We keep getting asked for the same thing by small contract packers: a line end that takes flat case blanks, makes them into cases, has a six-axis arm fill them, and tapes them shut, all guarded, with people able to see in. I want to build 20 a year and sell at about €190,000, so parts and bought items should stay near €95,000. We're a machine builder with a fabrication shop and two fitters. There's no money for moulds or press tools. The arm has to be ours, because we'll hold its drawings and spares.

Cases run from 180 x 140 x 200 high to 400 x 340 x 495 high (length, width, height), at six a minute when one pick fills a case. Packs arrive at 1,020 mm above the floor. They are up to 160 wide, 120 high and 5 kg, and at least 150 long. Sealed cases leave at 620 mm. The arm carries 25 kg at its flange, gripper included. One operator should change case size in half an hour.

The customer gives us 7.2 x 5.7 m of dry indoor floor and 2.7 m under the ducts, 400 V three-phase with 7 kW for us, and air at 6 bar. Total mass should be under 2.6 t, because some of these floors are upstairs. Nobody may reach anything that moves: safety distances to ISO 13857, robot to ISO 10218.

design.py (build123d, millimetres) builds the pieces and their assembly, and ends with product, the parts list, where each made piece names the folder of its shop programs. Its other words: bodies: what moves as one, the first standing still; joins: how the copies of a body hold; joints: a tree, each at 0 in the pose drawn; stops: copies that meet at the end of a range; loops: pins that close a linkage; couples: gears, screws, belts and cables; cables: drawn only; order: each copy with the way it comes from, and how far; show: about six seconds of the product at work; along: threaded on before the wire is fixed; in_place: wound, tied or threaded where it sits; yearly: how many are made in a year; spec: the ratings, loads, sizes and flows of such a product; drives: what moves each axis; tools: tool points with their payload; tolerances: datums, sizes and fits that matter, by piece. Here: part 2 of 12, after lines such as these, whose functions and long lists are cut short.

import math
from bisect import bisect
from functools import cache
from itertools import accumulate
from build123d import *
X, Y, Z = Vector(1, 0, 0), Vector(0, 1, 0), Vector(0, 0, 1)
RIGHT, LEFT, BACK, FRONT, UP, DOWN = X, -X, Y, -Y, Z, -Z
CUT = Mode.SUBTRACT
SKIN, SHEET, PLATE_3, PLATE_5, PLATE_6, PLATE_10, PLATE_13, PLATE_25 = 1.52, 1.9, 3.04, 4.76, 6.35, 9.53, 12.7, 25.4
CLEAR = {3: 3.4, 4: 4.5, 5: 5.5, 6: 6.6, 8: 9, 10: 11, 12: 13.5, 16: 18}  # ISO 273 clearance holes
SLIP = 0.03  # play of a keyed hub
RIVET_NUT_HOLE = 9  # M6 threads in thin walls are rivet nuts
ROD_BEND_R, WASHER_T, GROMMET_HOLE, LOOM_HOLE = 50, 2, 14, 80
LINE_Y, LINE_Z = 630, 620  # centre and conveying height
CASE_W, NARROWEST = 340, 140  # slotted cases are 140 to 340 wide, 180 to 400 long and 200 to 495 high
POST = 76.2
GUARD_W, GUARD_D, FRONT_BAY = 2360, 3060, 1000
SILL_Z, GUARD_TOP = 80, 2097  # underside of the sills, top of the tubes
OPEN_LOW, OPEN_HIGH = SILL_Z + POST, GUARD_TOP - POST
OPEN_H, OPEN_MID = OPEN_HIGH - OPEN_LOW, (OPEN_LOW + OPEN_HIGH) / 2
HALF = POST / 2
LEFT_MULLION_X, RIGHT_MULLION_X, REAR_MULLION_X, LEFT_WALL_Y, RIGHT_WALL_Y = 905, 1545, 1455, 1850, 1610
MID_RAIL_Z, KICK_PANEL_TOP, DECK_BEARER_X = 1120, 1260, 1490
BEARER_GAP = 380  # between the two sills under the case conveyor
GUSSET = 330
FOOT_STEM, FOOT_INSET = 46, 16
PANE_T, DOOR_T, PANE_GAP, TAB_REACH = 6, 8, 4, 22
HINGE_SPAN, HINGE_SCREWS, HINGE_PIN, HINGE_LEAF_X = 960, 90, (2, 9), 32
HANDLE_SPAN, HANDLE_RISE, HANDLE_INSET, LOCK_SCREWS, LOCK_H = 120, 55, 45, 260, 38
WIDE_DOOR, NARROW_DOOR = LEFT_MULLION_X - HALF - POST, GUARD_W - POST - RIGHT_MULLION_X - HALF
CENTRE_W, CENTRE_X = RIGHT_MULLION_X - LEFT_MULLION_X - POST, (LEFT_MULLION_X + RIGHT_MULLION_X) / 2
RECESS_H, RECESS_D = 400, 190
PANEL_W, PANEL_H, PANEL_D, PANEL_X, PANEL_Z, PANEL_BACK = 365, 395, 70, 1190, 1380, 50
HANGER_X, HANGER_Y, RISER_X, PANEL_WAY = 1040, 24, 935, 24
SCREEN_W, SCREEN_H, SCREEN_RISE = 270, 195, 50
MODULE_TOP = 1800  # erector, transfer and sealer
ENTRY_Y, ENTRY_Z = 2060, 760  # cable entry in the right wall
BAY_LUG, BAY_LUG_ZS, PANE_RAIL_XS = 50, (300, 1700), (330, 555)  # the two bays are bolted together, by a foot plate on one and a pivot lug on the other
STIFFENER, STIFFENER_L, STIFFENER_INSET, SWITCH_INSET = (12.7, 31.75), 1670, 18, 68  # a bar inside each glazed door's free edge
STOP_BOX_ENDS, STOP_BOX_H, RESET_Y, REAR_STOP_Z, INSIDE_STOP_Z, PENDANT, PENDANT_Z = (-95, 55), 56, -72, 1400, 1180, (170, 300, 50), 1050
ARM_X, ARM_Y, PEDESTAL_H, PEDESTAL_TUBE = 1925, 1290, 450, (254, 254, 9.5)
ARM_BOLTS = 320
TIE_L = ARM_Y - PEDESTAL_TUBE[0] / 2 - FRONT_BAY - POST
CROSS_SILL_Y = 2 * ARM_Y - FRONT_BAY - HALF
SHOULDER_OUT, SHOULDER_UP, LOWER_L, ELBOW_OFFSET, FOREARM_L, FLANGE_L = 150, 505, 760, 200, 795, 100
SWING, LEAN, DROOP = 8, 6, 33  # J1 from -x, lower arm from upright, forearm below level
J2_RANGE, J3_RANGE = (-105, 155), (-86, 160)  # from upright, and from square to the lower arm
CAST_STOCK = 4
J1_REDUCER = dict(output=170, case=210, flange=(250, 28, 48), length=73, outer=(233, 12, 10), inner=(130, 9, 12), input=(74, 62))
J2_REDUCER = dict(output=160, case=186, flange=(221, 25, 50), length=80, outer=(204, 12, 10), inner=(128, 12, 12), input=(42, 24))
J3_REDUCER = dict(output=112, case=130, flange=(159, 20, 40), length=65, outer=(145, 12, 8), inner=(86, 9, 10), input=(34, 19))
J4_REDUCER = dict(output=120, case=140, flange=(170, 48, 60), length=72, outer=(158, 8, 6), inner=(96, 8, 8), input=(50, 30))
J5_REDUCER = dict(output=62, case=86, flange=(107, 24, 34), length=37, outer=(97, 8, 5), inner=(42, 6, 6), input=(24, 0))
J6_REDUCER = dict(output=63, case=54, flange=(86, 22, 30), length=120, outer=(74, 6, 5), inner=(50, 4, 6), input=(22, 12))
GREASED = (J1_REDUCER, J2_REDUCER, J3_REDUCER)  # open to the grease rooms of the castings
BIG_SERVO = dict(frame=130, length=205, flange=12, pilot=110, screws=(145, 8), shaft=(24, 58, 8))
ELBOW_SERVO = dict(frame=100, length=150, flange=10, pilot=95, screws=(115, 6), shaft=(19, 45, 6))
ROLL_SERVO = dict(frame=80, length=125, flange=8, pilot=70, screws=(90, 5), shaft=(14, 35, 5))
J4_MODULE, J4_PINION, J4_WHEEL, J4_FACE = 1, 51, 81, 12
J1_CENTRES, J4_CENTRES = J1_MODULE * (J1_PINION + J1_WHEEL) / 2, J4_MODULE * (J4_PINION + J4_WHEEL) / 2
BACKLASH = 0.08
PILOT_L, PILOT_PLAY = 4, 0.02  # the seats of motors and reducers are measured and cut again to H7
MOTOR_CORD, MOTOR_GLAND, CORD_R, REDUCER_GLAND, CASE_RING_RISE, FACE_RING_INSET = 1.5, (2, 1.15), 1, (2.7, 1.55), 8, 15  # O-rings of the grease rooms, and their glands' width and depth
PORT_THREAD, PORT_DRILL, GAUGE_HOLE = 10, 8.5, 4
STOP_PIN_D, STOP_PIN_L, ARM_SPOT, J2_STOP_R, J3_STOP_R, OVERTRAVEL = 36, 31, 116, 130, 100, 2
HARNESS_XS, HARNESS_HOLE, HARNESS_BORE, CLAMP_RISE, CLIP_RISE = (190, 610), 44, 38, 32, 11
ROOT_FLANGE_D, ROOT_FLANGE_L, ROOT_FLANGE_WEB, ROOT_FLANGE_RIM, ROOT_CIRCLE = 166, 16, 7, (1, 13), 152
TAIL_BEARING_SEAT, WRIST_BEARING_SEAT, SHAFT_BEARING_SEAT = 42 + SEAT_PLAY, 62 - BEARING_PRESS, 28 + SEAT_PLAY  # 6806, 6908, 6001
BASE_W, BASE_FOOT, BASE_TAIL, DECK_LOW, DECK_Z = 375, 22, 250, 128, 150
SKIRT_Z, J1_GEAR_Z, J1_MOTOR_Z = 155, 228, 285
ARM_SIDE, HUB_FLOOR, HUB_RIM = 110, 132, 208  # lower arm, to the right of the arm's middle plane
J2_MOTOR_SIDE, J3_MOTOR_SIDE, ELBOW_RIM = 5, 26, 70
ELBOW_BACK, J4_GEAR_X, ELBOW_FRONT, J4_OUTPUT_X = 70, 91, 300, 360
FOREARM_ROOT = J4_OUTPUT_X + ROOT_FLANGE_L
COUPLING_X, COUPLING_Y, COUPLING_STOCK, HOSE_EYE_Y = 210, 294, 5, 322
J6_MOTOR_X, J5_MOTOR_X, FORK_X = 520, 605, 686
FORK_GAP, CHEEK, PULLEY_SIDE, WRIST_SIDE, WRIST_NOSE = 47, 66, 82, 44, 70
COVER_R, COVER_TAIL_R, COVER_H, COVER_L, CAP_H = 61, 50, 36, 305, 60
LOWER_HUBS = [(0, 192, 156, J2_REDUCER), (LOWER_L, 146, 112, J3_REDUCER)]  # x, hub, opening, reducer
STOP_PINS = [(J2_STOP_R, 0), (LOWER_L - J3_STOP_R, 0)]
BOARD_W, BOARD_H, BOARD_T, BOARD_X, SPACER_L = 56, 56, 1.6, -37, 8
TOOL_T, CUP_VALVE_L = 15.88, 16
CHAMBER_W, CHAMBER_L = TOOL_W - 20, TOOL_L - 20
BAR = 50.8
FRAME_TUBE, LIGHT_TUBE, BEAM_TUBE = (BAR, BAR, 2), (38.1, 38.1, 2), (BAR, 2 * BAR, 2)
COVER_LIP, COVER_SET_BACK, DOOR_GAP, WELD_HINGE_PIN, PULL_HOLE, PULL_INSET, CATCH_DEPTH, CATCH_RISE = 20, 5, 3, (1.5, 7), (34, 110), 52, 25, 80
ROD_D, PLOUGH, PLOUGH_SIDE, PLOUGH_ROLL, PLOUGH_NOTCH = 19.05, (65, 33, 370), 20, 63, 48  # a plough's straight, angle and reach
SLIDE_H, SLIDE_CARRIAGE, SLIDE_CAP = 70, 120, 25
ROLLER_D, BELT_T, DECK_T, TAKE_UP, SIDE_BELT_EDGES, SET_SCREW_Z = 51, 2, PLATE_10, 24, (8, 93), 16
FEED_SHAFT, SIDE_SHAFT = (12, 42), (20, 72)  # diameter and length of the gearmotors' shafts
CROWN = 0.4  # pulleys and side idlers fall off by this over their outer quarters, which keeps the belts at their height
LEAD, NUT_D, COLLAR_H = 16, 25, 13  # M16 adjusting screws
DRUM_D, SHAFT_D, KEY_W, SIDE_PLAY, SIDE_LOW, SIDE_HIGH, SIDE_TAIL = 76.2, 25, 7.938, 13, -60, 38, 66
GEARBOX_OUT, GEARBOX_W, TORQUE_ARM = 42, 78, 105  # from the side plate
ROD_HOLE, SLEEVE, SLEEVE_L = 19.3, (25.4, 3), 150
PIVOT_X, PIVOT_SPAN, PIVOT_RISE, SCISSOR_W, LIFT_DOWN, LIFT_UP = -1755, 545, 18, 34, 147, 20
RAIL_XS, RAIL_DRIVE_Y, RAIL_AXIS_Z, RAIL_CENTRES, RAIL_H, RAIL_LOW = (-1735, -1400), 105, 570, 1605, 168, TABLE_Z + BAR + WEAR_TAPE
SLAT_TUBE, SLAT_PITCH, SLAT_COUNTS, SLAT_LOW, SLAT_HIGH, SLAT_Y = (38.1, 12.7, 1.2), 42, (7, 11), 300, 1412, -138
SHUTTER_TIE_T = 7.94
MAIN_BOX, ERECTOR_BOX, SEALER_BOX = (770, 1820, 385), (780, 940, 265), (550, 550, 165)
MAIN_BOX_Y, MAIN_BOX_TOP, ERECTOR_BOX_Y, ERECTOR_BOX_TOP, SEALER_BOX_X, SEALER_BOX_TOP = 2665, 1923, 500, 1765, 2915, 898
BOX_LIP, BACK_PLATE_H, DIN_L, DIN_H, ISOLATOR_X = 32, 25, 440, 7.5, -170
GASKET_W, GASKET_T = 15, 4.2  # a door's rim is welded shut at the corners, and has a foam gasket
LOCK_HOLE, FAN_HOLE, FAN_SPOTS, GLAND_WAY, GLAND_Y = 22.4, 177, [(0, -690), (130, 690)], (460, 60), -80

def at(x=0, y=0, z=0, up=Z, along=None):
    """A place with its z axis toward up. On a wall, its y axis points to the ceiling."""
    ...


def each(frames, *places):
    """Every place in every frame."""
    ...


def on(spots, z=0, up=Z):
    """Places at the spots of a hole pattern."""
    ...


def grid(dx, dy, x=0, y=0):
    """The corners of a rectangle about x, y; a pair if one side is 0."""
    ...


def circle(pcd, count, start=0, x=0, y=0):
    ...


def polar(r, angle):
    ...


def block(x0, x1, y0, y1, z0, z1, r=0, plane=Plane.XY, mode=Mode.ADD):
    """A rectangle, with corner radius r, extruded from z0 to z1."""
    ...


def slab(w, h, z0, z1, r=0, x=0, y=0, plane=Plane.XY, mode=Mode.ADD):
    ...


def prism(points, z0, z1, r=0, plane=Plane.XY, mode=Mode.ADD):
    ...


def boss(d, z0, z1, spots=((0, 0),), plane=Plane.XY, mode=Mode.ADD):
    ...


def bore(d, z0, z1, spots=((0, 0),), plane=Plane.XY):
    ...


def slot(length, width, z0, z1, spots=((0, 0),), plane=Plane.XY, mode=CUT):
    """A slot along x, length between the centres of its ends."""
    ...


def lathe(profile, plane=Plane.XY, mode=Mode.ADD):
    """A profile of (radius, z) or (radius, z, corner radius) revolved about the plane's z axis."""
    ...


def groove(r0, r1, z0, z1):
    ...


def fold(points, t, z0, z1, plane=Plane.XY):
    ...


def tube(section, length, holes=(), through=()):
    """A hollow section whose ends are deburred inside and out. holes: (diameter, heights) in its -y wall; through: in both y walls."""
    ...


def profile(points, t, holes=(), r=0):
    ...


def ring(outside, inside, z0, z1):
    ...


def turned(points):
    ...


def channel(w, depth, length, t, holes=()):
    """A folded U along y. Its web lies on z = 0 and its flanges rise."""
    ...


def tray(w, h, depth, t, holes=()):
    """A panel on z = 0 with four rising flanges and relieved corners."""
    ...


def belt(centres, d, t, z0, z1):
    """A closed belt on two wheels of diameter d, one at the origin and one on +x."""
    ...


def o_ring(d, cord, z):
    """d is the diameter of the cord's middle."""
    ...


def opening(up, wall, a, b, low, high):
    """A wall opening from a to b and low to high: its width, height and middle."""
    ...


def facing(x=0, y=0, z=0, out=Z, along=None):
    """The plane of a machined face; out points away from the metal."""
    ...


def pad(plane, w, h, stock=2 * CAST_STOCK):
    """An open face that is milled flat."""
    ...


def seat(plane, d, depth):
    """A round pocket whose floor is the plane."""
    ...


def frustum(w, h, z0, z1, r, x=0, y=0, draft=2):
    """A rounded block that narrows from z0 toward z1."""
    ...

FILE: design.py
def cover_outline(inset, z):
    """Two arcs, round the motor and the wrist, and their tangents."""
    lean, x = (COVER_R - COVER_TAIL_R) / COVER_L, COVER_L / 2
    with BuildSketch(Plane.XY.offset(z)) as outline:
        with BuildLine():
            arcs = [ThreePointArc((centre - r * lean, r * math.sqrt(1 - lean ** 2)), (centre + math.copysign(r, centre), 0), (centre - r * lean, -r * math.sqrt(1 - lean ** 2)))
                    for centre, r in ((-x, COVER_TAIL_R - inset), (x, COVER_R - inset))]
            for end in (0, 1):
                Line(arcs[0] @ end, arcs[1] @ end)
        make_face()
    return outline.sketch


@cache
def belt_cover_core():
    with BuildPart() as part:
        loft([cover_outline(4, -3), cover_outline(5.3, COVER_H - 4)], ruled=True)
        fillet(part.edges().group_by(Axis.Z)[-1], 3)
        for x, y in COVER_SCREWS:
            bore(20, -3, COVER_H, [(x, y)])  # leaves a screw boss
        frustum(COVER_L + 50, 70, -3, -30, 30, draft=4)
    return part.part


@cache
def belt_cover_skin():
    with BuildPart() as part:
        loft([cover_outline(0, -3), cover_outline(1.4, COVER_H)], ruled=True)
        fillet(part.edges().group_by(Axis.Z)[-1], 4)
    return part.part


# ---- Parts of the joints
def bolts(pattern):
    pcd, count, _ = pattern
    return circle(pcd, count, 180 / count)


def motor_bolts(motor):
    return circle(motor["screws"][0], 4, 45)


def key_top(d, key):
    """From the axis to the floor of a DIN 6885 hub keyway."""
    return d / 2 + {3: 1.4, 4: 1.8, 5: 2.3, 6: 2.8, 8: 3.3}[key]


def keyed_bore(d, key, z0, z1, play=SLIP):
    bore(d + play, z0, z1)
    block(0, key_top(d, key), -key / 2, key / 2, z0, z1, mode=CUT)


def shaft_key(d, key, z0, z1):
    block(0, key_top(d, key) - 0.3, -key / 2, key / 2, z0, z1)


def key_place(d, station, length, width, depth):
    """The floor of a keyseat on the +x side of a shaft."""
    return facing(d / 2 - depth, 0, station, X, Z)


def keyed_shaft(points, keyseats):
    with BuildPart() as part:
        lathe(points)
        for keyseat in keyseats:
            slot(*keyseat[2:4], 0, keyseat[4] + 1, plane=key_place(*keyseat))
    return part.part


def parallel_key(length, width, height):
    with BuildPart() as part:
        slot(length, width, 0, height, mode=Mode.ADD)
    return part.part


def stator(motor, tapped_flange=False):
    """A servo motor's housing with brake, encoder cap and plug. It bears on z = 0, and its shaft points to -z."""
    frame, length, thread, pilot = motor["frame"], motor["length"], motor["screws"][1], (motor["pilot"] - PILOT_PLAY) / 2
    with BuildPart() as part:
        slab(frame, frame, 0, motor["flange"], r=frame / 10)
        prism(circle(frame * 1.04, 8, 22.5), motor["flange"], 0.8 * length)
        lathe([(0, 0.8 * length), (0.36 * frame, 0.8 * length), (0.36 * frame, length, 4), (0, length)])
        block(-frame / 2, -frame / 4, -frame / 7, frame / 7, 0.8 * length, 0.94 * length)
        lathe([(0, -PILOT_L), (pilot - 0.5, -PILOT_L), (pilot, 0.5 - PILOT_L), (pilot, 0), (0, 0)])
        bore(motor["shaft"][0] + 0.1, -PILOT_L, 0.75 * length)
        bore(0.6 * frame + 1, 0.1 * length - 0.2, 0.6 * length + 0.2)
        bore(thread if tapped_flange else CLEAR[thread], 0, motor["flange"], motor_bolts(motor))
    return part.part


def rotor(motor):
    d, reach, key = motor["shaft"]
    with BuildPart() as part:
        boss(d, -reach, 0.74 * motor["length"])
        chamfer(part.edges().sort_by(Axis.Z)[0], 0.5)
        boss(0.6 * motor["frame"], 0.1 * motor["length"], 0.6 * motor["length"])
        shaft_key(d, key, 1 - reach, -0.45 * reach)
    return part.part


def reducer_case(unit):
    flange, low, high = unit["flange"]
    with BuildPart() as part:
        boss(unit["case"] - PILOT_PLAY, 4, unit["length"])
        boss(flange, low, high)
        bore(unit["output"] + 0.1, 0, unit["length"])
        bore(unit["output"] + 8.1, 9.95, 20.05)  # race of the output bearing
        bore(CLEAR[unit["outer"][2]], low, high, bolts(unit["outer"]))
        if unit in GREASED:
            (width, depth), r, z = REDUCER_GLAND, unit["case"] / 2, high + CASE_RING_RISE
            groove(r - depth, r, z - width / 2, z + width / 2)
            lathe([(r - depth, z - CORD_R), (r, z - CORD_R, 0.7), (r, z + CORD_R, 0.7), (r - depth, z + CORD_R)])  # its O-ring as squeezed
    return part.part


def reducer_output(unit, spare=2):
    thread = unit["inner"][2]
    with BuildPart() as part:
        boss(unit["output"] - 0.04, 0, unit["length"] - 1)
        chamfer(part.edges().sort_by(Axis.Z)[0], 0.5)
        boss(unit["output"] + 8, 10, 20)
        bore(unit["input"][0] + 0.1, 0, unit["length"])
        bore(unit["input"][0] + 6.1, 21.95, 30.05)  # race of the input bearing
        bore(thread, 0, 2 * thread + spare, bolts(unit["inner"]))
        if unit in GREASED:
            (width, depth), r = REDUCER_GLAND, unit["inner"][0] / 2 - FACE_RING_INSET
            groove(r - width / 2, r + width / 2, 0, depth)
            lathe([(r - CORD_R, depth), (r - CORD_R, 0, 0.7), (r + CORD_R, 0, 0.7), (r + CORD_R, depth)])  # its O-ring, inside the screws, as squeezed
    return part.part


def motor_ring(motor):
    return o_ring(motor["pilot"] + MOTOR_CORD, MOTOR_CORD, MOTOR_CORD / 2 - MOTOR_GLAND[1])


def motor_gland(plane, motor):
    """The step round a motor's pilot in which its O-ring lies."""
    width, depth = MOTOR_GLAND
    return seat(plane.offset(-depth), motor["pilot"] + 2 * width, depth)


def grease_port(plane, depth):
    return [(plane, [(0, 0)], PORT_DRILL, depth, "drill"), (plane, [(0, 0)], PORT_THREAD, 12, "tap")]


def gauge_holes(*planes):
    """At an axis's zero, one such hole on each side of the joint takes the two pins of the zeroing gauge."""
    return [(plane, [(0, 0)], GAUGE_HOLE, 5, "blind") for plane in planes]


def radial(r, angle, z):
    """The plane that touches a hub of radius r, with its x axis along the hub."""
    out = Vector(*polar(1, angle))
    return facing(*polar(r, angle), z, out, Z)


def stop_sector(r, first, last):
    """The angles of a stop's two faces, for a pin at radius r that sweeps from first to last."""
    spare = OVERTRAVEL + math.degrees(math.asin(STOP_PIN_D / 2 / r))
    return last + spare, first + 360 - spare


def stop_ring(unit, r, sector, t):
    """Lies under the screws of a reducer's flange. Its lobe fills the angle that the lower arm's stop pin must not enter."""
    inside, (first, last) = unit["case"] + 0.6, sector
    with BuildPart() as part:
        with BuildSketch(Plane.XZ.rotated((0, 0, first))):
            with Locations((inside / 2 + 5, 0)):
                Rectangle(r + 9 - inside / 2, t, align=Align.MIN)
        revolve(axis=Axis.Z, revolution_arc=last - first)
        add(ring(unit["flange"][0], inside, 0, t))
        bore(CLEAR[unit["outer"][2]], 0, t, bolts(unit["outer"]))
    return part.part


def input_hub(unit, top):
    boss(unit["input"][0], 6, top)
    boss(unit["input"][0] + 6, 22, 30)


def input_gear(unit, motor):
    d, reach, key = motor["shaft"]
    with BuildPart() as part:
        input_hub(unit, unit["length"] + 6)
        keyed_bore(d, key, unit["length"] - 0.65 * reach, unit["length"] + 6)
    return part.part


def gear_blank(module, teeth, width, hole):
    r, tip = hole / 2, module * (teeth + 2) / 2
    return [(r + 0.5, 0), (tip, 0), (tip, width), (r + 0.5, width), (r, width - 0.5), (r, 0.5)]


def spur_gear(module, teeth, width, hole, key=0):
    """Involute teeth, 20 degrees, with one tooth on +x."""
    pitch, pressure = module * teeth / 2, math.radians(20)
    base, root, tip = pitch * math.cos(pressure), pitch - 1.25 * module, pitch + 1.1 * module
    involute = lambda angle: math.tan(angle) - angle
    half_gap = lambda r: (math.pi * module / 2 + BACKLASH) / (2 * pitch) - involute(pressure) + involute(math.acos(min(base / r, 1)))
    flank = lambda r, side: (r * math.cos(half_gap(r)), side * r * math.sin(half_gap(r)))
    start = max(base, root)
    with BuildSketch() as gap:
        with BuildLine():
            for side in (1, -1):
                ThreePointArc(*[flank(r, side) for r in (start, 0.55 * start + 0.45 * tip, tip)])
                if root < start:
                    Line(flank(root, side), flank(start, side))
            for r in (root, tip):
                Line(flank(r, 1), flank(r, -1))
        make_face()
    with BuildPart() as part:
        lathe(gear_blank(module, teeth, width, hole))
        with BuildSketch():
            with PolarLocations(0, teeth, 180 / teeth):
                add(gap.sketch)
        extrude(amount=width, dir=Z, mode=CUT)
        if key:
            block(0, key_top(hole, key), -key / 2, key / 2, 0, width, mode=CUT)
    return part.part


def bearing_ring(d, outside, width, inner):
    split_at = d + 0.32 * (outside - d)
    return ring(split_at, d, 0, width) if inner else ring(outside, split_at + 0.1, 0, width)


def hub_cover(hub):
    _, outside, mouth, _ = hub
    with BuildPart() as part:
        boss(outside - 2, 0, PLATE_3)
        bore(CLEAR[4], 0, PLATE_3, hub_screws(hub))
    return part.part


def hub_screws(hub):
    return circle((hub[1] + hub[2]) / 2 - 1, 4, 45)


def bracket(a, b, t, y0, y1):
    """A folded angle with its outside corner on the y axis: leg a on z = 0, leg b on x = 0."""
    fold([(a, t / 2), (t / 2, t / 2), (t / 2, b)], t, -y1, -y0, Plane.XZ)


def cover(gap, holes=()):
    return tray(gap[0], gap[1], COVER_LIP, SKIN, holes)


def steel_door(w, h, *holes):
    """holes: diameter and height, on the line of the grip."""
    return tray(w - 2 * DOOR_GAP, h - 2 * DOOR_GAP, COVER_LIP, SKIN, [(d, [(w / 2 - PULL_INSET, -rise)]) for d, rise in holes])


def pull_door(w, h):
    with BuildPart() as part:
        add(steel_door(w, h))
        slab(*PULL_HOLE, 0, SKIN, 5, w / 2 - PULL_INSET, mode=CUT)
    return part.part


def door_gasket(w, h):
    """Runs round a cabinet door's rim, and is squeezed into the gap."""
    w, h = w - 2 * DOOR_GAP, h - 2 * DOOR_GAP
    with BuildPart() as part:
        slab(w + 2 * GASKET_T, h + 2 * GASKET_T, 0, GASKET_W, r=GASKET_T)
        slab(w, h, 0, GASKET_W, mode=CUT)
    return part.part


def slide_screws(stroke):
    return grid(stroke + SLIDE_CARRIAGE + SLIDE_CAP, 78, stroke / 2)


def slide_barrel(stroke):
    """A linear unit on z = 0, whose carriage starts at the origin and runs along x."""
    near, far = -SLIDE_CARRIAGE / 2, stroke + SLIDE_CARRIAGE / 2
    with BuildPart() as part:
        block(near, far, -25, 25, 0, 50)
        for x in (near - SLIDE_CAP, far):
            block(x, x + SLIDE_CAP, -30, 30, 0, 62)
            block(x, x + SLIDE_CAP, -48, 48, 0, 10)
        for y in (-25, 20):
            block(near, far, y, y + 5, 30, 40, mode=CUT)
        bore(32, near, far, [(0, 24)], Plane.YZ)
        bore(7, 0, 10, slide_screws(stroke))
    return part.part


def servo_axis(stroke):
    near = -SLIDE_CARRIAGE / 2
    with BuildPart() as part:
        add(slide_barrel(stroke))
        block(near, near + 50, 25, 50, 0, 28)
        block(near, near + 190, 50, 110, 0, 60)  # gearhead, motor and drive
    return part.part


def small_gearmotor(length, shaft):
    with BuildPart() as part:
        slab(76, 76, 0, 45, r=8)
        lathe([(0, 45), (37, 45), (37, length, 6), (0, length)])
        bore(shaft[0] + 0.1, 0, 40)
        bore(60.1, 15, 35)
        bore(5, 0, 14.5, SMALL_MOTOR_SCREWS)
    return part.part


def pulley_profile(width, shaft):
    r, hole, hub = ROLLER_D / 2, shaft[0] / 2, shaft[1] - 10
    return [(hole + 0.5, 0), (r - 1, 0), (r - CROWN, 1), (r, width / 4), (r, 0.75 * width), (r - CROWN, width - 1), (r - 1, width), (hole + 6, width), (hole + 6, hub), (hole, hub), (hole, 0.5)]


def pulley(width, shaft):
    with BuildPart() as part:
        lathe(pulley_profile(width, shaft))
        bore(6, -ROLLER_D, 0, [(0, SET_SCREW_Z)], Plane.YZ)
    return part.part


def bent_rod(straight, angle, reach):
    """A rod that runs along x and is bent once toward y."""
    turn = math.radians(angle)
    with BuildPart() as part:
        with BuildLine():
            FilletPolyline((0, 0), (straight, 0), (straight + reach * math.cos(turn), reach * math.sin(turn)), radius=ROD_BEND_R)
        with BuildSketch(Plane.YZ):
            Circle(ROD_D / 2)
        sweep()
    return part.part


def plough_fork(root, width, t):
    """Two prongs on a plate's upstream end, between which the ploughs are welded."""
    inside = PLOUGH_SIDE + ROD_D / 2
    for side in (1, -1):
        prism([(root, side * inside), (root - PLOUGH_NOTCH, side * inside), (root - PLOUGH_NOTCH, side * (inside + 10)), (root, side * width / 2)], -t, 0)


def idler_pin(width, stud):
    return turned([(0, -stud), (6, -stud), (6, 0), (11, 0), (11, 4.9), (7, 4.9), (7, width + 5.1), (11, width + 5.1), (11, width + 8), (0, width + 8)])


def make_hand_crank():
    radius = 50
    with BuildPart() as part:
        boss(30, 0, 24)
        slot(radius, 18, 16, 24, [(radius / 2, 0)], mode=Mode.ADD)
        lathe([(0, 24), (6, 24), (9, 74, 5), (0, 74)], facing(radius))
        bore(LEAD, 0, 20)
    return part.part


def slide_carriage():
    with BuildPart() as part:
        slab(SLIDE_CARRIAGE, 70, 30.1, SLIDE_H)
        slab(SLIDE_CARRIAGE, 50.2, 39.9, 50.1, mode=CUT)
        slab(SLIDE_CARRIAGE, 40.2, 30, 40, mode=CUT)
        bore(6, SLIDE_H - 15, SLIDE_H, CARRIAGE_SCREWS)
    return part.part


def small_gearmotor_shaft(d, reach):
    r = (d - SLIP) / 2
    with BuildPart() as part:
        lathe([(0, -reach), (d / 2 - 0.5, -reach), (r, 0.5 - reach), (r, 15.1), (30, 15.1), (30, 34.9), (d / 2, 34.9), (d / 2, 39), (0, 39)])
        block(-d, 1 - d / 2, -d / 2, d / 2, -reach, -12, mode=CUT)
    return part.part


def door_rest():
    return turned([(0, -6), (3, -6), (3, 0), (12, 0), (12, CATCH_DEPTH - SKIN), (0, CATCH_DEPTH - SKIN)])


def side_deck(centres, clamps):
    with BuildPart() as part:
        block(min(clamps[0] - 20, -38), centres + 27, -36, 36, -DECK_T, 0, r=5)
        bore(SIDE_SHAFT[0] + 2, -DECK_T, 0)
        bore(CLEAR[5], -DECK_T, 0, SMALL_MOTOR_SCREWS)
        bore(8, -DECK_T, 0, [(x, 0) for x in clamps])
        slot(TAKE_UP, 13, -DECK_T, 0, [(centres, 0)])  # tensions the belt
    return part.part


def side_beam(centres):
    return tube(BEAM_TUBE, centres - 80, [(RIVET_NUT_HOLE, (80, centres - 160))])


def side_guard(centres):
    """Covers the back and top of a side belt and its pulleys."""
    with BuildPart() as part:
        bracket(62, 2 * BAR, SKIN, -30 - centres / 2, centres / 2 + 30)
        bore(7, 0, SKIN, grid(0, centres - 240, 37.5))
    return part.part


def width_bar(length, middle):
    """Carries a pair of side belts; its slots give case widths of 140 to 340."""
    with BuildPart() as part:
        add(channel(BAR, 28, length, PLATE_3))
        for side in (-1, 1):
            slab(9, 136, 0, PLATE_3, 4, y=middle + side * 161, mode=CUT)
    return part.part


def side_units(x):
    """The drive pulleys' places of a pair of side belts."""
    reach = (CASE_W + ROLLER_D) / 2 + BELT_T
    return [at(x, LINE_Y + side * reach, LINE_Z) for side in (-1, 1)]


def guard_places(units, centres):
    return [unit * at(centres / 2, side * 37.5, 2 * BAR + SKIN, -Z, -side * Y) for unit, side in zip(units, (-1, 1))]


def guard_nuts(unit, centres):
    return each([unit], *on(grid(centres - 240, 0, centres / 2), 2 * BAR))


def half_width(run):
    """From the belt's middle to the outside of a side plate."""
    return run[1] / 2 + SIDE_PLAY + PLATE_6


def conveyor_side(run, more=()):
    with BuildPart() as part:
        block(-SIDE_TAIL, run[0] + 35, SIDE_LOW, SIDE_HIGH, 0, PLATE_6, r=6)
        slab(30, 100, 0, PLATE_6, 14, y=35, mode=CUT)  # the drum drops in
        bore(12.5, 0, PLATE_6, FLANGE_SCREWS + [(TORQUE_ARM, 0)])  # for the pilots of DIN 929 M10 weld nuts
        slot(20, CLEAR[10], 0, PLATE_6, [(run[0], 0)])  # tensions the belt
        if more:
            bore(6, 0, PLATE_6, more)
    return part.part


def conveyor_bed(run):
    return channel(run[1] + 2 * SIDE_PLAY, 26, run[0] - 100, SHEET)


def conveyor_belt(run):
    return belt(run[0], DRUM_D, BELT_T, -run[1] / 2, run[1] / 2)


def drum_shell(run):
    return ring(DRUM_D, DRUM_D - 6, -run[1] / 2 - 5, run[1] / 2 + 5)


def drum_keyseat(run):
    return SHAFT_D, half_width(run) + GEARBOX_OUT + GEARBOX_W / 2, 40, KEY_W, 4


def drum_shaft(run):
    with BuildPart() as part:
        boss(SHAFT_D, -half_width(run) - 38, half_width(run) + GEARBOX_OUT + GEARBOX_W)
        slot(40, KEY_W, 0, 5, plane=key_place(*drum_keyseat(run)))
    return part.part


def roller_axle(run):
    reach = run[1] / 2 + SIDE_PLAY
    with BuildPart() as part:
        boss(20, -reach, reach)
        for z in (12 - reach, reach - 24):
            boss(40, z, z + 12)
        for z in (-reach, reach - 22):
            bore(10, z, z + 22)
    return part.part


def roller_shell(run):
    end, r = run[1] / 2 + 5, DRUM_D / 2
    side = [(r, end), (10.05, end), (10.05, end - 3.9), (20.05, end - 3.9), (20.05, end - 18), (r - 2, end - 18)]
    return turned(side + [(x, -z) for x, z in reversed(side)])


def sides_of(frame, run):
    """The outer faces of a conveyor's side plates at the drum, the gearmotor's side first."""
    return [frame * at(z=half_width(run)), frame * at(z=-half_width(run), up=-Z)]


def side_plates(frame, run):
    return [frame * Pos(Z=z) for z in (half_width(run) - PLATE_6, -half_width(run))]


def bed_place(frame, run):
    return frame * at(run[0] / 2, DRUM_D / 2 - 0.1, 0, -Y, Z)


def cylinder_window(y, plane=Plane.XY):
    slab(76, 36, 0, PLATE_6, 3, y=y, plane=plane, mode=CUT)
    bore(7, 0, PLATE_6, [(x, y) for x, _ in CYLINDER_SCREWS], plane)


def scissor_span(lift):
    """Between the fixed and the sliding pivots when the table is lifted so far."""
    return math.sqrt(SCISSOR_L ** 2 - (PIVOT_H + lift) ** 2)


def pivot_lug(travel):
    with BuildPart() as part:
        block(travel[0] - BAY_LUG / 2, travel[1] + BAY_LUG / 2, -PIVOT_RISE, PIVOT_RISE, -PLATE_10 / 2, PLATE_10 / 2)
        if travel[1]:
            slot(travel[1] - travel[0] + 3, ROD_HOLE, -5, 5, [(sum(travel) / 2, 0)])
        else:
            bore(ROD_HOLE, -5, 5)
    return part.part


def cross_drilled(section, length, station, rise=0):
    with BuildPart() as part:
        add(tube(section, length))
        bore(LEAD + 0.5, -BAR, BAR, [(rise, station)], Plane.YZ)
    return part.part


def shutter_tie(count):
    """Carries a shutter's slats. The lower one's root fills the rail's channel, and is welded to the web and both flanges."""
    length, h = count * SLAT_PITCH + 25, RAIL_H / 2 - PLATE_3
    edge = [(0, h - 6), (6, h), (40, h), (length, 40)]
    return profile([(x, -y) for x, y in edge] + edge[::-1], SHUTTER_TIE_T)


def cabinet_shell(box, cable_way=None, half=False):
    """Back, sides and door lips of a cabinet; the door's face is z = 0."""
    w, h, d = box
    x, near, far = (w - SHEET) / 2, -SHEET / 2, SHEET / 2 - d
    with BuildPart() as part:
        other_side = [(0, far)] if half else [(x, far), (x, near), (w / 2 - BOX_LIP, near)]
        fold([(BOX_LIP - w / 2, near), (-x, near), (-x, far), *other_side], SHEET, -h / 2, h / 2, Plane.XZ)
        if cable_way:
            bore(LOOM_HOLE, -d, SHEET - d, [cable_way])
    return part.part


def back_plate(box, rows, more=()):
    return channel(box[0] - 2 * BOX_LIP - 10, BACK_PLATE_H, box[1] - 300, PLATE_3, [(RIVET_NUT_HOLE, [(x, y) for y in rows for x, _ in DIN_SCREWS] + list(more))])


def device(w, h, d):
    """A housing that clips on a 35 mm top-hat rail (IEC 60715), with terminal steps above and below."""
    with BuildPart() as part:
        slab(w, h, -3, 0.7 * d)
        slab(w, 0.55 * h, 0.7 * d, d)
        slab(w, 35, -3, 0, mode=CUT)
    return part.part


def filter_frame(depth):
    """A louvred frame that snaps into a square hole in a door."""
    side = FAN_HOLE - 0.1
    with BuildPart() as part:
        slab(204, 204, 0, 6, r=4)
        slab(side, side, -depth, 0, r=3)
        slab(side + 1, 40, -SKIN - 3, -SKIN)
        bore(150, -depth, 0)
        for y in range(-70, 71, 20):
            slab(170, 8, 0, 6, y=y, mode=CUT)
    return part.part


def on_rail(face, y, *xs):
    return [face * Pos(x, y, DIN_H) for x in xs]


# ---- Patterns and places
POST_XS = (HALF, GUARD_W - HALF)
POST_YS = (HALF, FRONT_BAY - HALF, FRONT_BAY + HALF, GUARD_D - HALF)
RAIL_ZS = (SILL_Z + HALF, GUARD_TOP - HALF)
BEARER_YS = (LINE_Y - BEARER_GAP / 2, LINE_Y + BEARER_GAP / 2)
SILL_YS = (HALF, BEARER_YS[1], CROSS_SILL_Y, GUARD_D - HALF)
GUARD_FEET = [(x, y) for x in (POST + FOOT_INSET, GUARD_W - POST - FOOT_INSET) for y in SILL_YS]
GUSSET_OUTLINE = [(5, 5), (GUSSET, 5), (GUSSET, 20), (20, GUSSET), (5, GUSSET)]
GUSSETS = [at(x, y, GUARD_TOP, along=turn) for near, far in ((0, FRONT_BAY), (FRONT_BAY, GUARD_D))
           for x, y, turn in ((0, near, X), (GUARD_W, near, Y), (GUARD_W, far, -X), (0, far, -Y))]
CENTRE_GAP = opening(BACK, PANEL_BACK + 10, LEFT_MULLION_X + HALF, RIGHT_MULLION_X - HALF, OPEN_LOW + RECESS_H, OPEN_HIGH)
LEFT_GAP = opening(LEFT, HALF, FRONT_BAY + POST, LEFT_WALL_Y - HALF, OPEN_LOW, OPEN_HIGH)
LEFT_UPPER_GAP = opening(LEFT, HALF, LEFT_WALL_Y + HALF, GUARD_D - POST, MID_RAIL_Z + HALF, OPEN_HIGH)
LEFT_LOWER_GAP = opening(LEFT, HALF, LEFT_WALL_Y + HALF, GUARD_D - POST, OPEN_LOW, MID_RAIL_Z - HALF)
RIGHT_GAP = opening(RIGHT, GUARD_W - HALF, FRONT_BAY + POST, RIGHT_WALL_Y - HALF, KICK_PANEL_TOP, OPEN_HIGH)
ENTRY_GAP = opening(LEFT, GUARD_W - HALF, RIGHT_WALL_Y + HALF, GUARD_D - POST, OPEN_LOW, OPEN_HIGH)
REAR_GAPS = [opening(BACK, GUARD_D - HALF, POST, REAR_MULLION_X - HALF, *span) for span in ((OPEN_LOW, OPEN_MID), (OPEN_MID, OPEN_HIGH))]
FILLER_GAPS = [opening(up, x, POST, FRONT_BAY - POST, MODULE_TOP, OPEN_HIGH) for up, x in ((LEFT, 20), (RIGHT, GUARD_W - 20))]
GAPS = [CENTRE_GAP, LEFT_GAP, LEFT_UPPER_GAP, LEFT_LOWER_GAP, RIGHT_GAP, ENTRY_GAP, *FILLER_GAPS]
REAR_EDGE_SPOTS, LEFT_TOP_SPOTS = grid(660, 0, 0, TAB_REACH - OPEN_H / 4), grid(580, 0, 0, LEFT_UPPER_GAP[1] / 2 - TAB_REACH)
REAR_RAIL_SPOTS = [(REAR_GAPS[0][2].position.X - x, OPEN_H / 4 - LIGHT_TUBE[0] / 2 - TAB_REACH) for x in PANE_RAIL_XS]
EDGE_TABS = [gap[2] * at(x, side * y, along=Y if side * y < 0 else -Y) for gap, side in zip(REAR_GAPS, (1, -1)) for x, y in REAR_EDGE_SPOTS + REAR_RAIL_SPOTS]
EDGE_TABS += [LEFT_UPPER_GAP[2] * at(*spot, along=-Y) for spot in LEFT_TOP_SPOTS]
BAY_BOLTS = [at(x, FRONT_BAY, z, FRONT) for x in (POST + BAY_LUG / 2, GUARD_W - POST - BAY_LUG / 2) for z in BAY_LUG_ZS]
# Two thin links place the guard from the anchored pedestal, and give as it is levelled
PEDESTAL_TIES = [at(ARM_X - PEDESTAL_TUBE[0] / 2 - 18, ARM_Y + side * (PEDESTAL_TUBE[0] / 2 + TIE_L - TAB_REACH), RAIL_ZS[0], along=-side * Y) for side in (-1, 1)]
DECK_BEARER_XS = (DECK_BEARER_X, (DECK_BEARER_X + GUARD_W - POST - HALF) / 2, GUARD_W - POST - HALF)
ENTRY_SPOT = (ENTRY_GAP[2].position.Y - ENTRY_Y, ENTRY_Z - OPEN_MID)
ENTRY = ENTRY_GAP[2] * Pos(*ENTRY_SPOT, PANE_T)
ENTRY_SCREWS, ENTRY_WAYS = grid(350, 0), [(x, 0) for x in (-120, -60, 0, 60, 120)]
DOORS = [at(POST, 0, OPEN_MID, FRONT, X), at(GUARD_W - POST, 0, OPEN_MID, FRONT, -X), at(GUARD_W - POST, GUARD_D, OPEN_MID, BACK, -X)]
DOOR_EDGES = [door * Pos(w, 0, 0) for door, w in zip(DOORS, (WIDE_DOOR, NARROW_DOOR, WIDE_DOOR))]
HINGES = each(DOORS, *on(grid(0, HINGE_SPAN)))
HANDLES = [Pos(0, 0, HANDLE_RISE) * edge * Pos(-HANDLE_INSET, 0, 0) for edge in DOOR_EDGES]
STIFFENERS, STIFFENER_SCREWS = each(DOOR_EDGES, Pos(-STIFFENER_INSET, 0, 0)), grid(0, 520) + grid(0, STIFFENER_L - 60)
CORNER_SWITCHES = [Pos(Z=OPEN_H / 2 - TAB_REACH) * edge * at(-SWITCH_INSET, 0, SKIN - CATCH_DEPTH - DOOR_T, along=down) for edge, down in zip(DOOR_EDGES, (-Y, Y, -Y))]
STOP_BOXES = [at(REAR_MULLION_X, GUARD_D + PLATE_10, REAR_STOP_Z, BACK), at(REAR_MULLION_X, GUARD_D - POST - PLATE_10, INSIDE_STOP_Z, FRONT, -X)]
STOP_BOX_SCREWS, PENDANT_REST = grid(0, 78), at(GUARD_W + MAIN_BOX[2] / 2, MAIN_BOX_Y + MAIN_BOX[0] / 2 + PLATE_10, PENDANT_Z, BACK, -X)
PENDANT_PAD = PENDANT_REST * at(0, -16, along=Y)
PANEL = at(PANEL_X, PANEL_BACK - PANEL_D, PANEL_Z, FRONT)
PANEL_SCREWS = grid(PANEL_W - 2 * (SHEET + TAB_REACH), PANEL_H - 90)
SCREEN_SCREWS = grid(SCREEN_W - 16, SCREEN_H - 60)
BUTTONS, STOP_BUTTON = [(-50, -140), (5, -140), (60, -155), (60, -110)], (128, -100)
REQUEST_BOX = PANEL * at(-PANEL_W / 2, 10, -30, -X, Z)
REQUEST_SCREWS = grid(0, 140)
RECESS = at(CENTRE_X, 8 + RECESS_D, OPEN_LOW + (RECESS_H + SHEET) / 2, FRONT)
VALVE_PORTS, RECESS_WAY, HOSE_WAY_Y = [30 * k - 105 for k in range(8)], (-150, 60), -178
VALVE_SPOT, DUMP_SPOT, VALVE_SCREWS, DUMP_SCREWS = (40, -75), (215, 60), grid(250, 0), grid(70, 0)
ARM = at(ARM_X, ARM_Y, PEDESTAL_H, along=-X)
TURRET = ARM * Rot(Z=SWING)
SHOULDER = TURRET * at(SHOULDER_OUT, 0, SHOULDER_UP, -Y)  # from here on, x runs along the link and z to the arm's right
LOWER_ARM = SHOULDER * Rot(Z=90 - LEAN)
ELBOW = LOWER_ARM * Pos(LOWER_L, 0) * Rot(Z=LEAN - 90 - DROOP)
FOREARM = ELBOW * Pos(0, ELBOW_OFFSET)
ROLL = FOREARM * at(up=X)
WRIST = FOREARM * Pos(FOREARM_L, 0) * Rot(Z=DROOP - 90)
TOOL = at(*(WRIST * Pos(FLANGE_L, 0)).position, DOWN)
J1, J2, J3 = TURRET * Pos(Z=DECK_Z), SHOULDER * at(z=ARM_SIDE, up=-Z), ELBOW * at(z=ARM_SIDE, up=-Z)
J4, J5, J6 = ROLL * at(z=J4_OUTPUT_X, up=-Z), FOREARM * Pos(FOREARM_L, 0, WRIST_SIDE - 2), WRIST * at(FLANGE_L, up=-X, along=Z)
J1_OUT, J2_OUT, J3_OUT = ARM * Pos(Z=DECK_Z), LOWER_ARM * at(z=ARM_SIDE, up=-Z), LOWER_ARM * at(LOWER_L, 0, ARM_SIDE, -Z)
J5_OUT, J6_OUT = WRIST * Pos(Z=WRIST_SIDE - 2), TOOL * at(up=-Z)
BIG_MOTORS = [TURRET * Pos(-J1_CENTRES, 0, J1_MOTOR_Z), SHOULDER * at(z=J2_MOTOR_SIDE, up=-Z)]
J3_MOTOR, J4_MOTOR = ELBOW * at(z=J3_MOTOR_SIDE, up=-Z), ROLL * at(-J4_CENTRES, 0, ELBOW_BACK, -Z)
WRIST_MOTORS = [FOREARM * at(J5_MOTOR_X, 0, CHEEK, -Z, -X), FOREARM * at(J6_MOTOR_X, 0, -CHEEK)]
CHEEKS = [FOREARM * at(FOREARM_L, 0, CHEEK), FOREARM * at(FOREARM_L, 0, -CHEEK, -Z)]
J1_SEAT, J2_SEAT, J3_SEAT = DECK_Z + J1_REDUCER["flange"][2], ARM_SIDE - J2_REDUCER["flange"][2], ARM_SIDE - J3_REDUCER["flange"][2]
J1_PLANE, TAIL_PLANE = facing(-SHOULDER_OUT, -SHOULDER_UP, 0, Y), facing(-BASE_TAIL, 0, 66, -X, -Y)
GAUGE_PAD = facing(-SHOULDER_OUT, 205 - SHOULDER_UP, 143)  # the zeroing gauge bears here
J3_LEAD_WAY = facing(-90, 0, -40, -X)
ROOT_FLANGE, ROOT_SCREWS = ROLL * Pos(Z=J4_OUTPUT_X), [polar(ROOT_CIRCLE / 2, side + angle) for side in (0, 180) for angle in (-45, -15, 15, 45)]
TAIL = ARM * TAIL_PLANE.location
TAIL_SCREWS, SOCKETS, BOARD_SCREWS = grid(148, 84), grid(0, 44, 21)[::-1], grid(BOARD_W - 9, BOARD_H - 9)
SOCKET_SCREWS, SOCKET_WAY, SOCKET_FLANGE = grid(83, 32), (60, 35), 4  # rectangular heavy-duty connector, size 10 B
AIR_WAY, BRAKE_OUTLETS = (-45, 36), [(x, y) for y in (20, -20) for x in (-13, 0, 13)]
BOARD, ARM_EARTH = TAIL * at(BOARD_X, 0, -SPACER_L, -Z), TAIL * at(-50, -35.5, 0, -Z, -Y)
COVER_SCREWS, CAP_SCREWS, TRUNNION_SCREWS, MOTOR_PLATE_SCREWS = grid(0, 100, 100) + [(8 - COVER_L / 2 - COVER_TAIL_R, 0)], circle(165, 4, 45), circle(78, 4, 45), grid(88, 56)
BASE_PINS, LOWER_PINS, STEM_SCREWS, EJECTORS = grid(340, 220), grid(350, 0, 400), circle(96, 4, 45), grid(0, 200)
STEM_PINS = grid(96, 0)
CHAMBER_SCREWS = grid(CHAMBER_W - 14, 260) + grid(CHAMBER_W - 14, 0) + grid(100, CHAMBER_L - 14)
TOOL_PLATE_HOLES = [(facing(out=-Z), STEM_SCREWS, 6, 10.6, "tap"),  # blind, since the vacuum lies behind them
                    (facing(out=-Z), CHAMBER_SCREWS, 6, TOOL_T + 2, "tap"), (facing(out=-Z), EJECTORS, 16, TOOL_T + 4, "tap"), (facing(out=-Z), STEM_PINS, 6, 7, "ream")]
TOOL_CUPS = [(x, y) for x in (-70, 0, 70) for y in (-120, -40, 40, 120)]


def under_turret(z, x=0):
    return facing(x - SHOULDER_OUT, z - SHOULDER_UP, 0, -Y)


def over_turret(z, x=0):
    return facing(x - SHOULDER_OUT, z - SHOULDER_UP, 0, Y)


BASE_FACES = [pad(facing(-35, out=-Z), 460, 385), seat(facing(z=DECK_LOW, out=-Z), 160, CAST_STOCK + 1),
              pad(facing(z=DECK_Z + 3), 295, 295), seat(facing(z=DECK_Z), J1_REDUCER["output"], 3), seat(facing(z=DECK_LOW - 1), 80, 23),
              *[seat(facing(x, y, BASE_FOOT), 34, 3) for x, y in grid(ARM_BOLTS, ARM_BOLTS)],
              pad(TAIL_PLANE, 205, 150, 9), (TAIL_PLANE.offset(-18), 134, 86, 10, 18)]
BASE_HOLES = [(facing(out=-Z), grid(ARM_BOLTS, ARM_BOLTS), CLEAR[16], BASE_FOOT + 2, "drill"),
              (facing(z=DECK_Z), bolts(J1_REDUCER["inner"]), CLEAR[12], DECK_Z - DECK_LOW, "drill"), (TAIL_PLANE, TAIL_SCREWS, 5, 20, "tap")]

TURRET_FACES = [pad(under_turret(SKIRT_Z), 295, 295), seat(under_turret(J1_SEAT), 254, CAST_STOCK + 3), seat(under_turret(J1_SEAT + 26), J1_REDUCER["case"], 26),
                seat(under_turret(252), 182, 28), pad(over_turret(J1_MOTOR_Z, -J1_CENTRES), 146, 146), seat(under_turret(J1_MOTOR_Z), 56, 38),
                seat(over_turret(J1_MOTOR_Z - PILOT_L - 1, -J1_CENTRES), BIG_SERVO["pilot"], PILOT_L + 1), seat(over_turret(J1_GEAR_Z - 5, -J1_CENTRES), 58, 58),
                pad(facing(z=J2_SEAT), 256, 256), seat(facing(z=J2_SEAT - 31), J2_REDUCER["case"], 31), seat(facing(z=J2_MOTOR_SIDE - 6), BIG_SERVO["pilot"], 30),
                seat(facing(z=J2_MOTOR_SIDE, out=-Z), 180, 6), pad(GAUGE_PAD, 56, 56),
                motor_gland(over_turret(J1_MOTOR_Z, -J1_CENTRES), BIG_SERVO), motor_gland(facing(z=J2_MOTOR_SIDE, out=-Z), BIG_SERVO)]
TURRET_HOLES = [(under_turret(J1_SEAT), bolts(J1_REDUCER["outer"]), 10, 17, "tap"), (over_turret(J1_MOTOR_Z, -J1_CENTRES), motor_bolts(BIG_SERVO), 8, 16, "tap"),
                (facing(z=J2_SEAT), bolts(J2_REDUCER["outer"]), 10, 23, "tap"), (facing(z=J2_MOTOR_SIDE, out=-Z), motor_bolts(BIG_SERVO), 8, 15, "tap")]
LOWER_FACES = [face for x, hub, mouth, unit in LOWER_HUBS for face in (
    pad(facing(x, 0, ARM_SIDE - 3, -Z), hub + 8, hub + 8), seat(facing(x, 0, ARM_SIDE, -Z), unit["output"], 3),
    pad(facing(x, 0, HUB_RIM), hub + 8, hub + 8), seat(facing(x, 0, HUB_FLOOR), mouth - 4, CAST_STOCK + 1))]
LOWER_FACES += [face for x in HARNESS_XS for face in (seat(facing(x, 0, ARM_SPOT, -Z), HARNESS_HOLE + 8, 4), seat(facing(x, 0, 130, -Z), HARNESS_HOLE, 130 - ARM_SPOT))]  # the harness goes in and comes out
LOWER_FACES += [seat(facing(*spot, ARM_SPOT, -Z), STOP_PIN_D + 2, 4) for spot in STOP_PINS]
LOWER_HOLES = [row for hub in LOWER_HUBS for row in (
    (facing(hub[0], 0, ARM_SIDE, -Z), bolts(hub[3]["inner"]), CLEAR[hub[3]["inner"][2]], HUB_FLOOR - ARM_SIDE, "drill"),
    (facing(hub[0], 0, HUB_RIM), hub_screws(hub), 4, 8, "tap"))]
LOWER_HOLES += [(facing(z=ARM_SPOT, out=-Z), STOP_PINS, 16, HUB_FLOOR + CAST_STOCK + 6 - ARM_SPOT, "tap")]
LOWER_RIMS = [facing(z=HUB_RIM)]
LOWER_TOOLING = [(facing(z=z, out=out), LOWER_PINS, 8, 14, "drill") for z, out in ((113, -Z), (204, Z))]
ELBOW_FACES = [seat(facing(z=J3_SEAT), 182, CAST_STOCK + 1), seat(facing(z=J3_SEAT - 26), J3_REDUCER["case"], 26), seat(facing(z=J3_MOTOR_SIDE - 5), ELBOW_SERVO["pilot"], 23),
               seat(facing(z=-ELBOW_RIM, out=-Z), 182, CAST_STOCK + 1), seat(facing(z=J3_MOTOR_SIDE, out=-Z), 140, CAST_STOCK + 1),
               pad(facing(ELBOW_FRONT, ELBOW_OFFSET, 0, X), 196, 196), seat(facing(ELBOW_FRONT - 22, ELBOW_OFFSET, 0, X), J4_REDUCER["case"], 22),
               pad(facing(ELBOW_BACK, 186, 0, -X), 186, 140), seat(facing(ELBOW_BACK + 7, ELBOW_OFFSET, 0, -X), TAIL_BEARING_SEAT, 7),
               seat(facing(ELBOW_BACK + 15, ELBOW_OFFSET, 0, -X), 38, 8), seat(facing(ELBOW_BACK + 15, ELBOW_OFFSET - J4_CENTRES, 0, -X), ROLL_SERVO["pilot"], 15),
               pad(facing(COUPLING_X, COUPLING_Y, 0, Y), 64, 64),
               motor_gland(facing(z=J3_MOTOR_SIDE, out=-Z), ELBOW_SERVO), motor_gland(facing(ELBOW_BACK, ELBOW_OFFSET - J4_CENTRES, 0, -X), ROLL_SERVO)]
ELBOW_RIMS = [facing(z=J3_SEAT), facing(z=-ELBOW_RIM, out=-Z), facing(ELBOW_FRONT, out=X), facing(ELBOW_BACK, out=-X), facing(y=COUPLING_Y, out=Y)]
ELBOW_HOLES = [(facing(z=J3_SEAT), bolts(J3_REDUCER["outer"]), 8, 17, "tap"), (facing(z=-ELBOW_RIM, out=-Z), CAP_SCREWS, 4, 10, "tap"),
               (facing(z=J3_MOTOR_SIDE, out=-Z), motor_bolts(ELBOW_SERVO), 6, 20.5, "tap"), (facing(ELBOW_FRONT, ELBOW_OFFSET, 0, X), bolts(J4_REDUCER["outer"]), 6, 15, "tap"),
               (facing(ELBOW_FRONT, HOSE_EYE_Y, 0, X), [(0, 0)], 20, 28, "drill"), (J3_LEAD_WAY, [(0, 0)], PANEL_WAY, 20, "drill"),
               (facing(ELBOW_BACK, ELBOW_OFFSET - J4_CENTRES, 0, -X), motor_bolts(ROLL_SERVO), 5, 16, "tap"), (facing(COUPLING_X, COUPLING_Y, 0, Y), [(0, 0)], 12, 20, "tap")]
FOREARM_FACES = [*[pad(facing(617, 0, side * CHEEK, side * Z), 506, 146) for side in (1, -1)],
                 seat(facing(FOREARM_L, 0, FORK_GAP - 1), J5_REDUCER["case"], 20), seat(facing(FOREARM_L, 0, 1 - FORK_GAP, -Z), 64, 20),
                 (facing(J5_MOTOR_X, 0, CHEEK - 16), 72, 68, 10, 16), (facing(J6_MOTOR_X, 0, 16 - CHEEK, -Z), 72, 68, 10, 16),
                 pad(facing(FOREARM_ROOT - 3, out=-X), 178, 146), seat(facing(FOREARM_ROOT, out=-X), J4_REDUCER["output"], 3), seat(facing(FOREARM_ROOT + 12, out=-X), 40, 12)]
FOREARM_HOLES = [(facing(FOREARM_L, 0, CHEEK), bolts(J5_REDUCER["outer"]), 5, 12, "tap"), (facing(FOREARM_L, 0, -CHEEK, -Z), TRUNNION_SCREWS, 5, 14, "tap"),
                 (facing(J5_MOTOR_X, 0, CHEEK), MOTOR_PLATE_SCREWS, 5, 14, "tap"), (facing(J6_MOTOR_X, 0, -CHEEK, -Z), MOTOR_PLATE_SCREWS, 5, 14, "tap"),
                 *[(facing(FOREARM_L - COVER_L / 2, 0, side * CHEEK, side * Z), COVER_SCREWS, 5, 12, "tap") for side in (1, -1)],
                 (facing(FOREARM_ROOT - 3, out=-X), ROOT_SCREWS, 6, 15, "tap")]
WRIST_FACES = [pad(facing(10, 0, WRIST_SIDE), 140, 120), seat(facing(z=WRIST_SIDE - 2), J5_REDUCER["output"], 2),
               pad(facing(10, 0, -WRIST_SIDE, -Z), 140, 120), seat(facing(z=12 - WRIST_SIDE, out=-Z), WRIST_BEARING_SEAT, 12), seat(facing(z=WRIST_SIDE - 10, out=-Z), 56, 66),
               pad(facing(WRIST_NOSE, out=X), 104, 104), seat(facing(-22, out=X), J6_REDUCER["case"], WRIST_NOSE + 22)]
WRIST_HOLES = [(facing(z=WRIST_SIDE - 2), bolts(J5_REDUCER["inner"]), CLEAR[6], 8, "drill"), (facing(WRIST_NOSE, out=X, along=Z), bolts(J6_REDUCER["outer"]), 5, 14, "tap")]
# The rooms of J1, J2, J3 and J4 have two ports each; the far nipple is unscrewed to let air and old grease out
TURRET_GREASE = [*[facing(-SHOULDER_OUT, J1_GEAR_Z + 10 - SHOULDER_UP, side * 142.5, side * Z) for side in (-1, 1)], radial(126, 0, 18), radial(126, 110, 18)]
ELBOW_GREASE = [radial(90, 270, 37), radial(90, 180, 37), *[facing(J4_GEAR_X + J4_FACE / 2, 160, side * 70.5, side * Z) for side in (-1, 1)]]
GREASE_PORTS = each([SHOULDER], *[port.location for port in TURRET_GREASE]) + each([ELBOW], *[port.location for port in ELBOW_GREASE])
# The lower arm's stop pins sweep these angles of the turret and of the elbow; the harness is clamped in the middle of each sweep
J2_SWEEP, J3_SWEEP = [90 - end for end in J2_RANGE[::-1]], [270 - end for end in J3_RANGE[::-1]]
J2_SECTOR, J3_SECTOR = stop_sector(J2_STOP_R, *J2_SWEEP), stop_sector(J3_STOP_R, *J3_SWEEP)
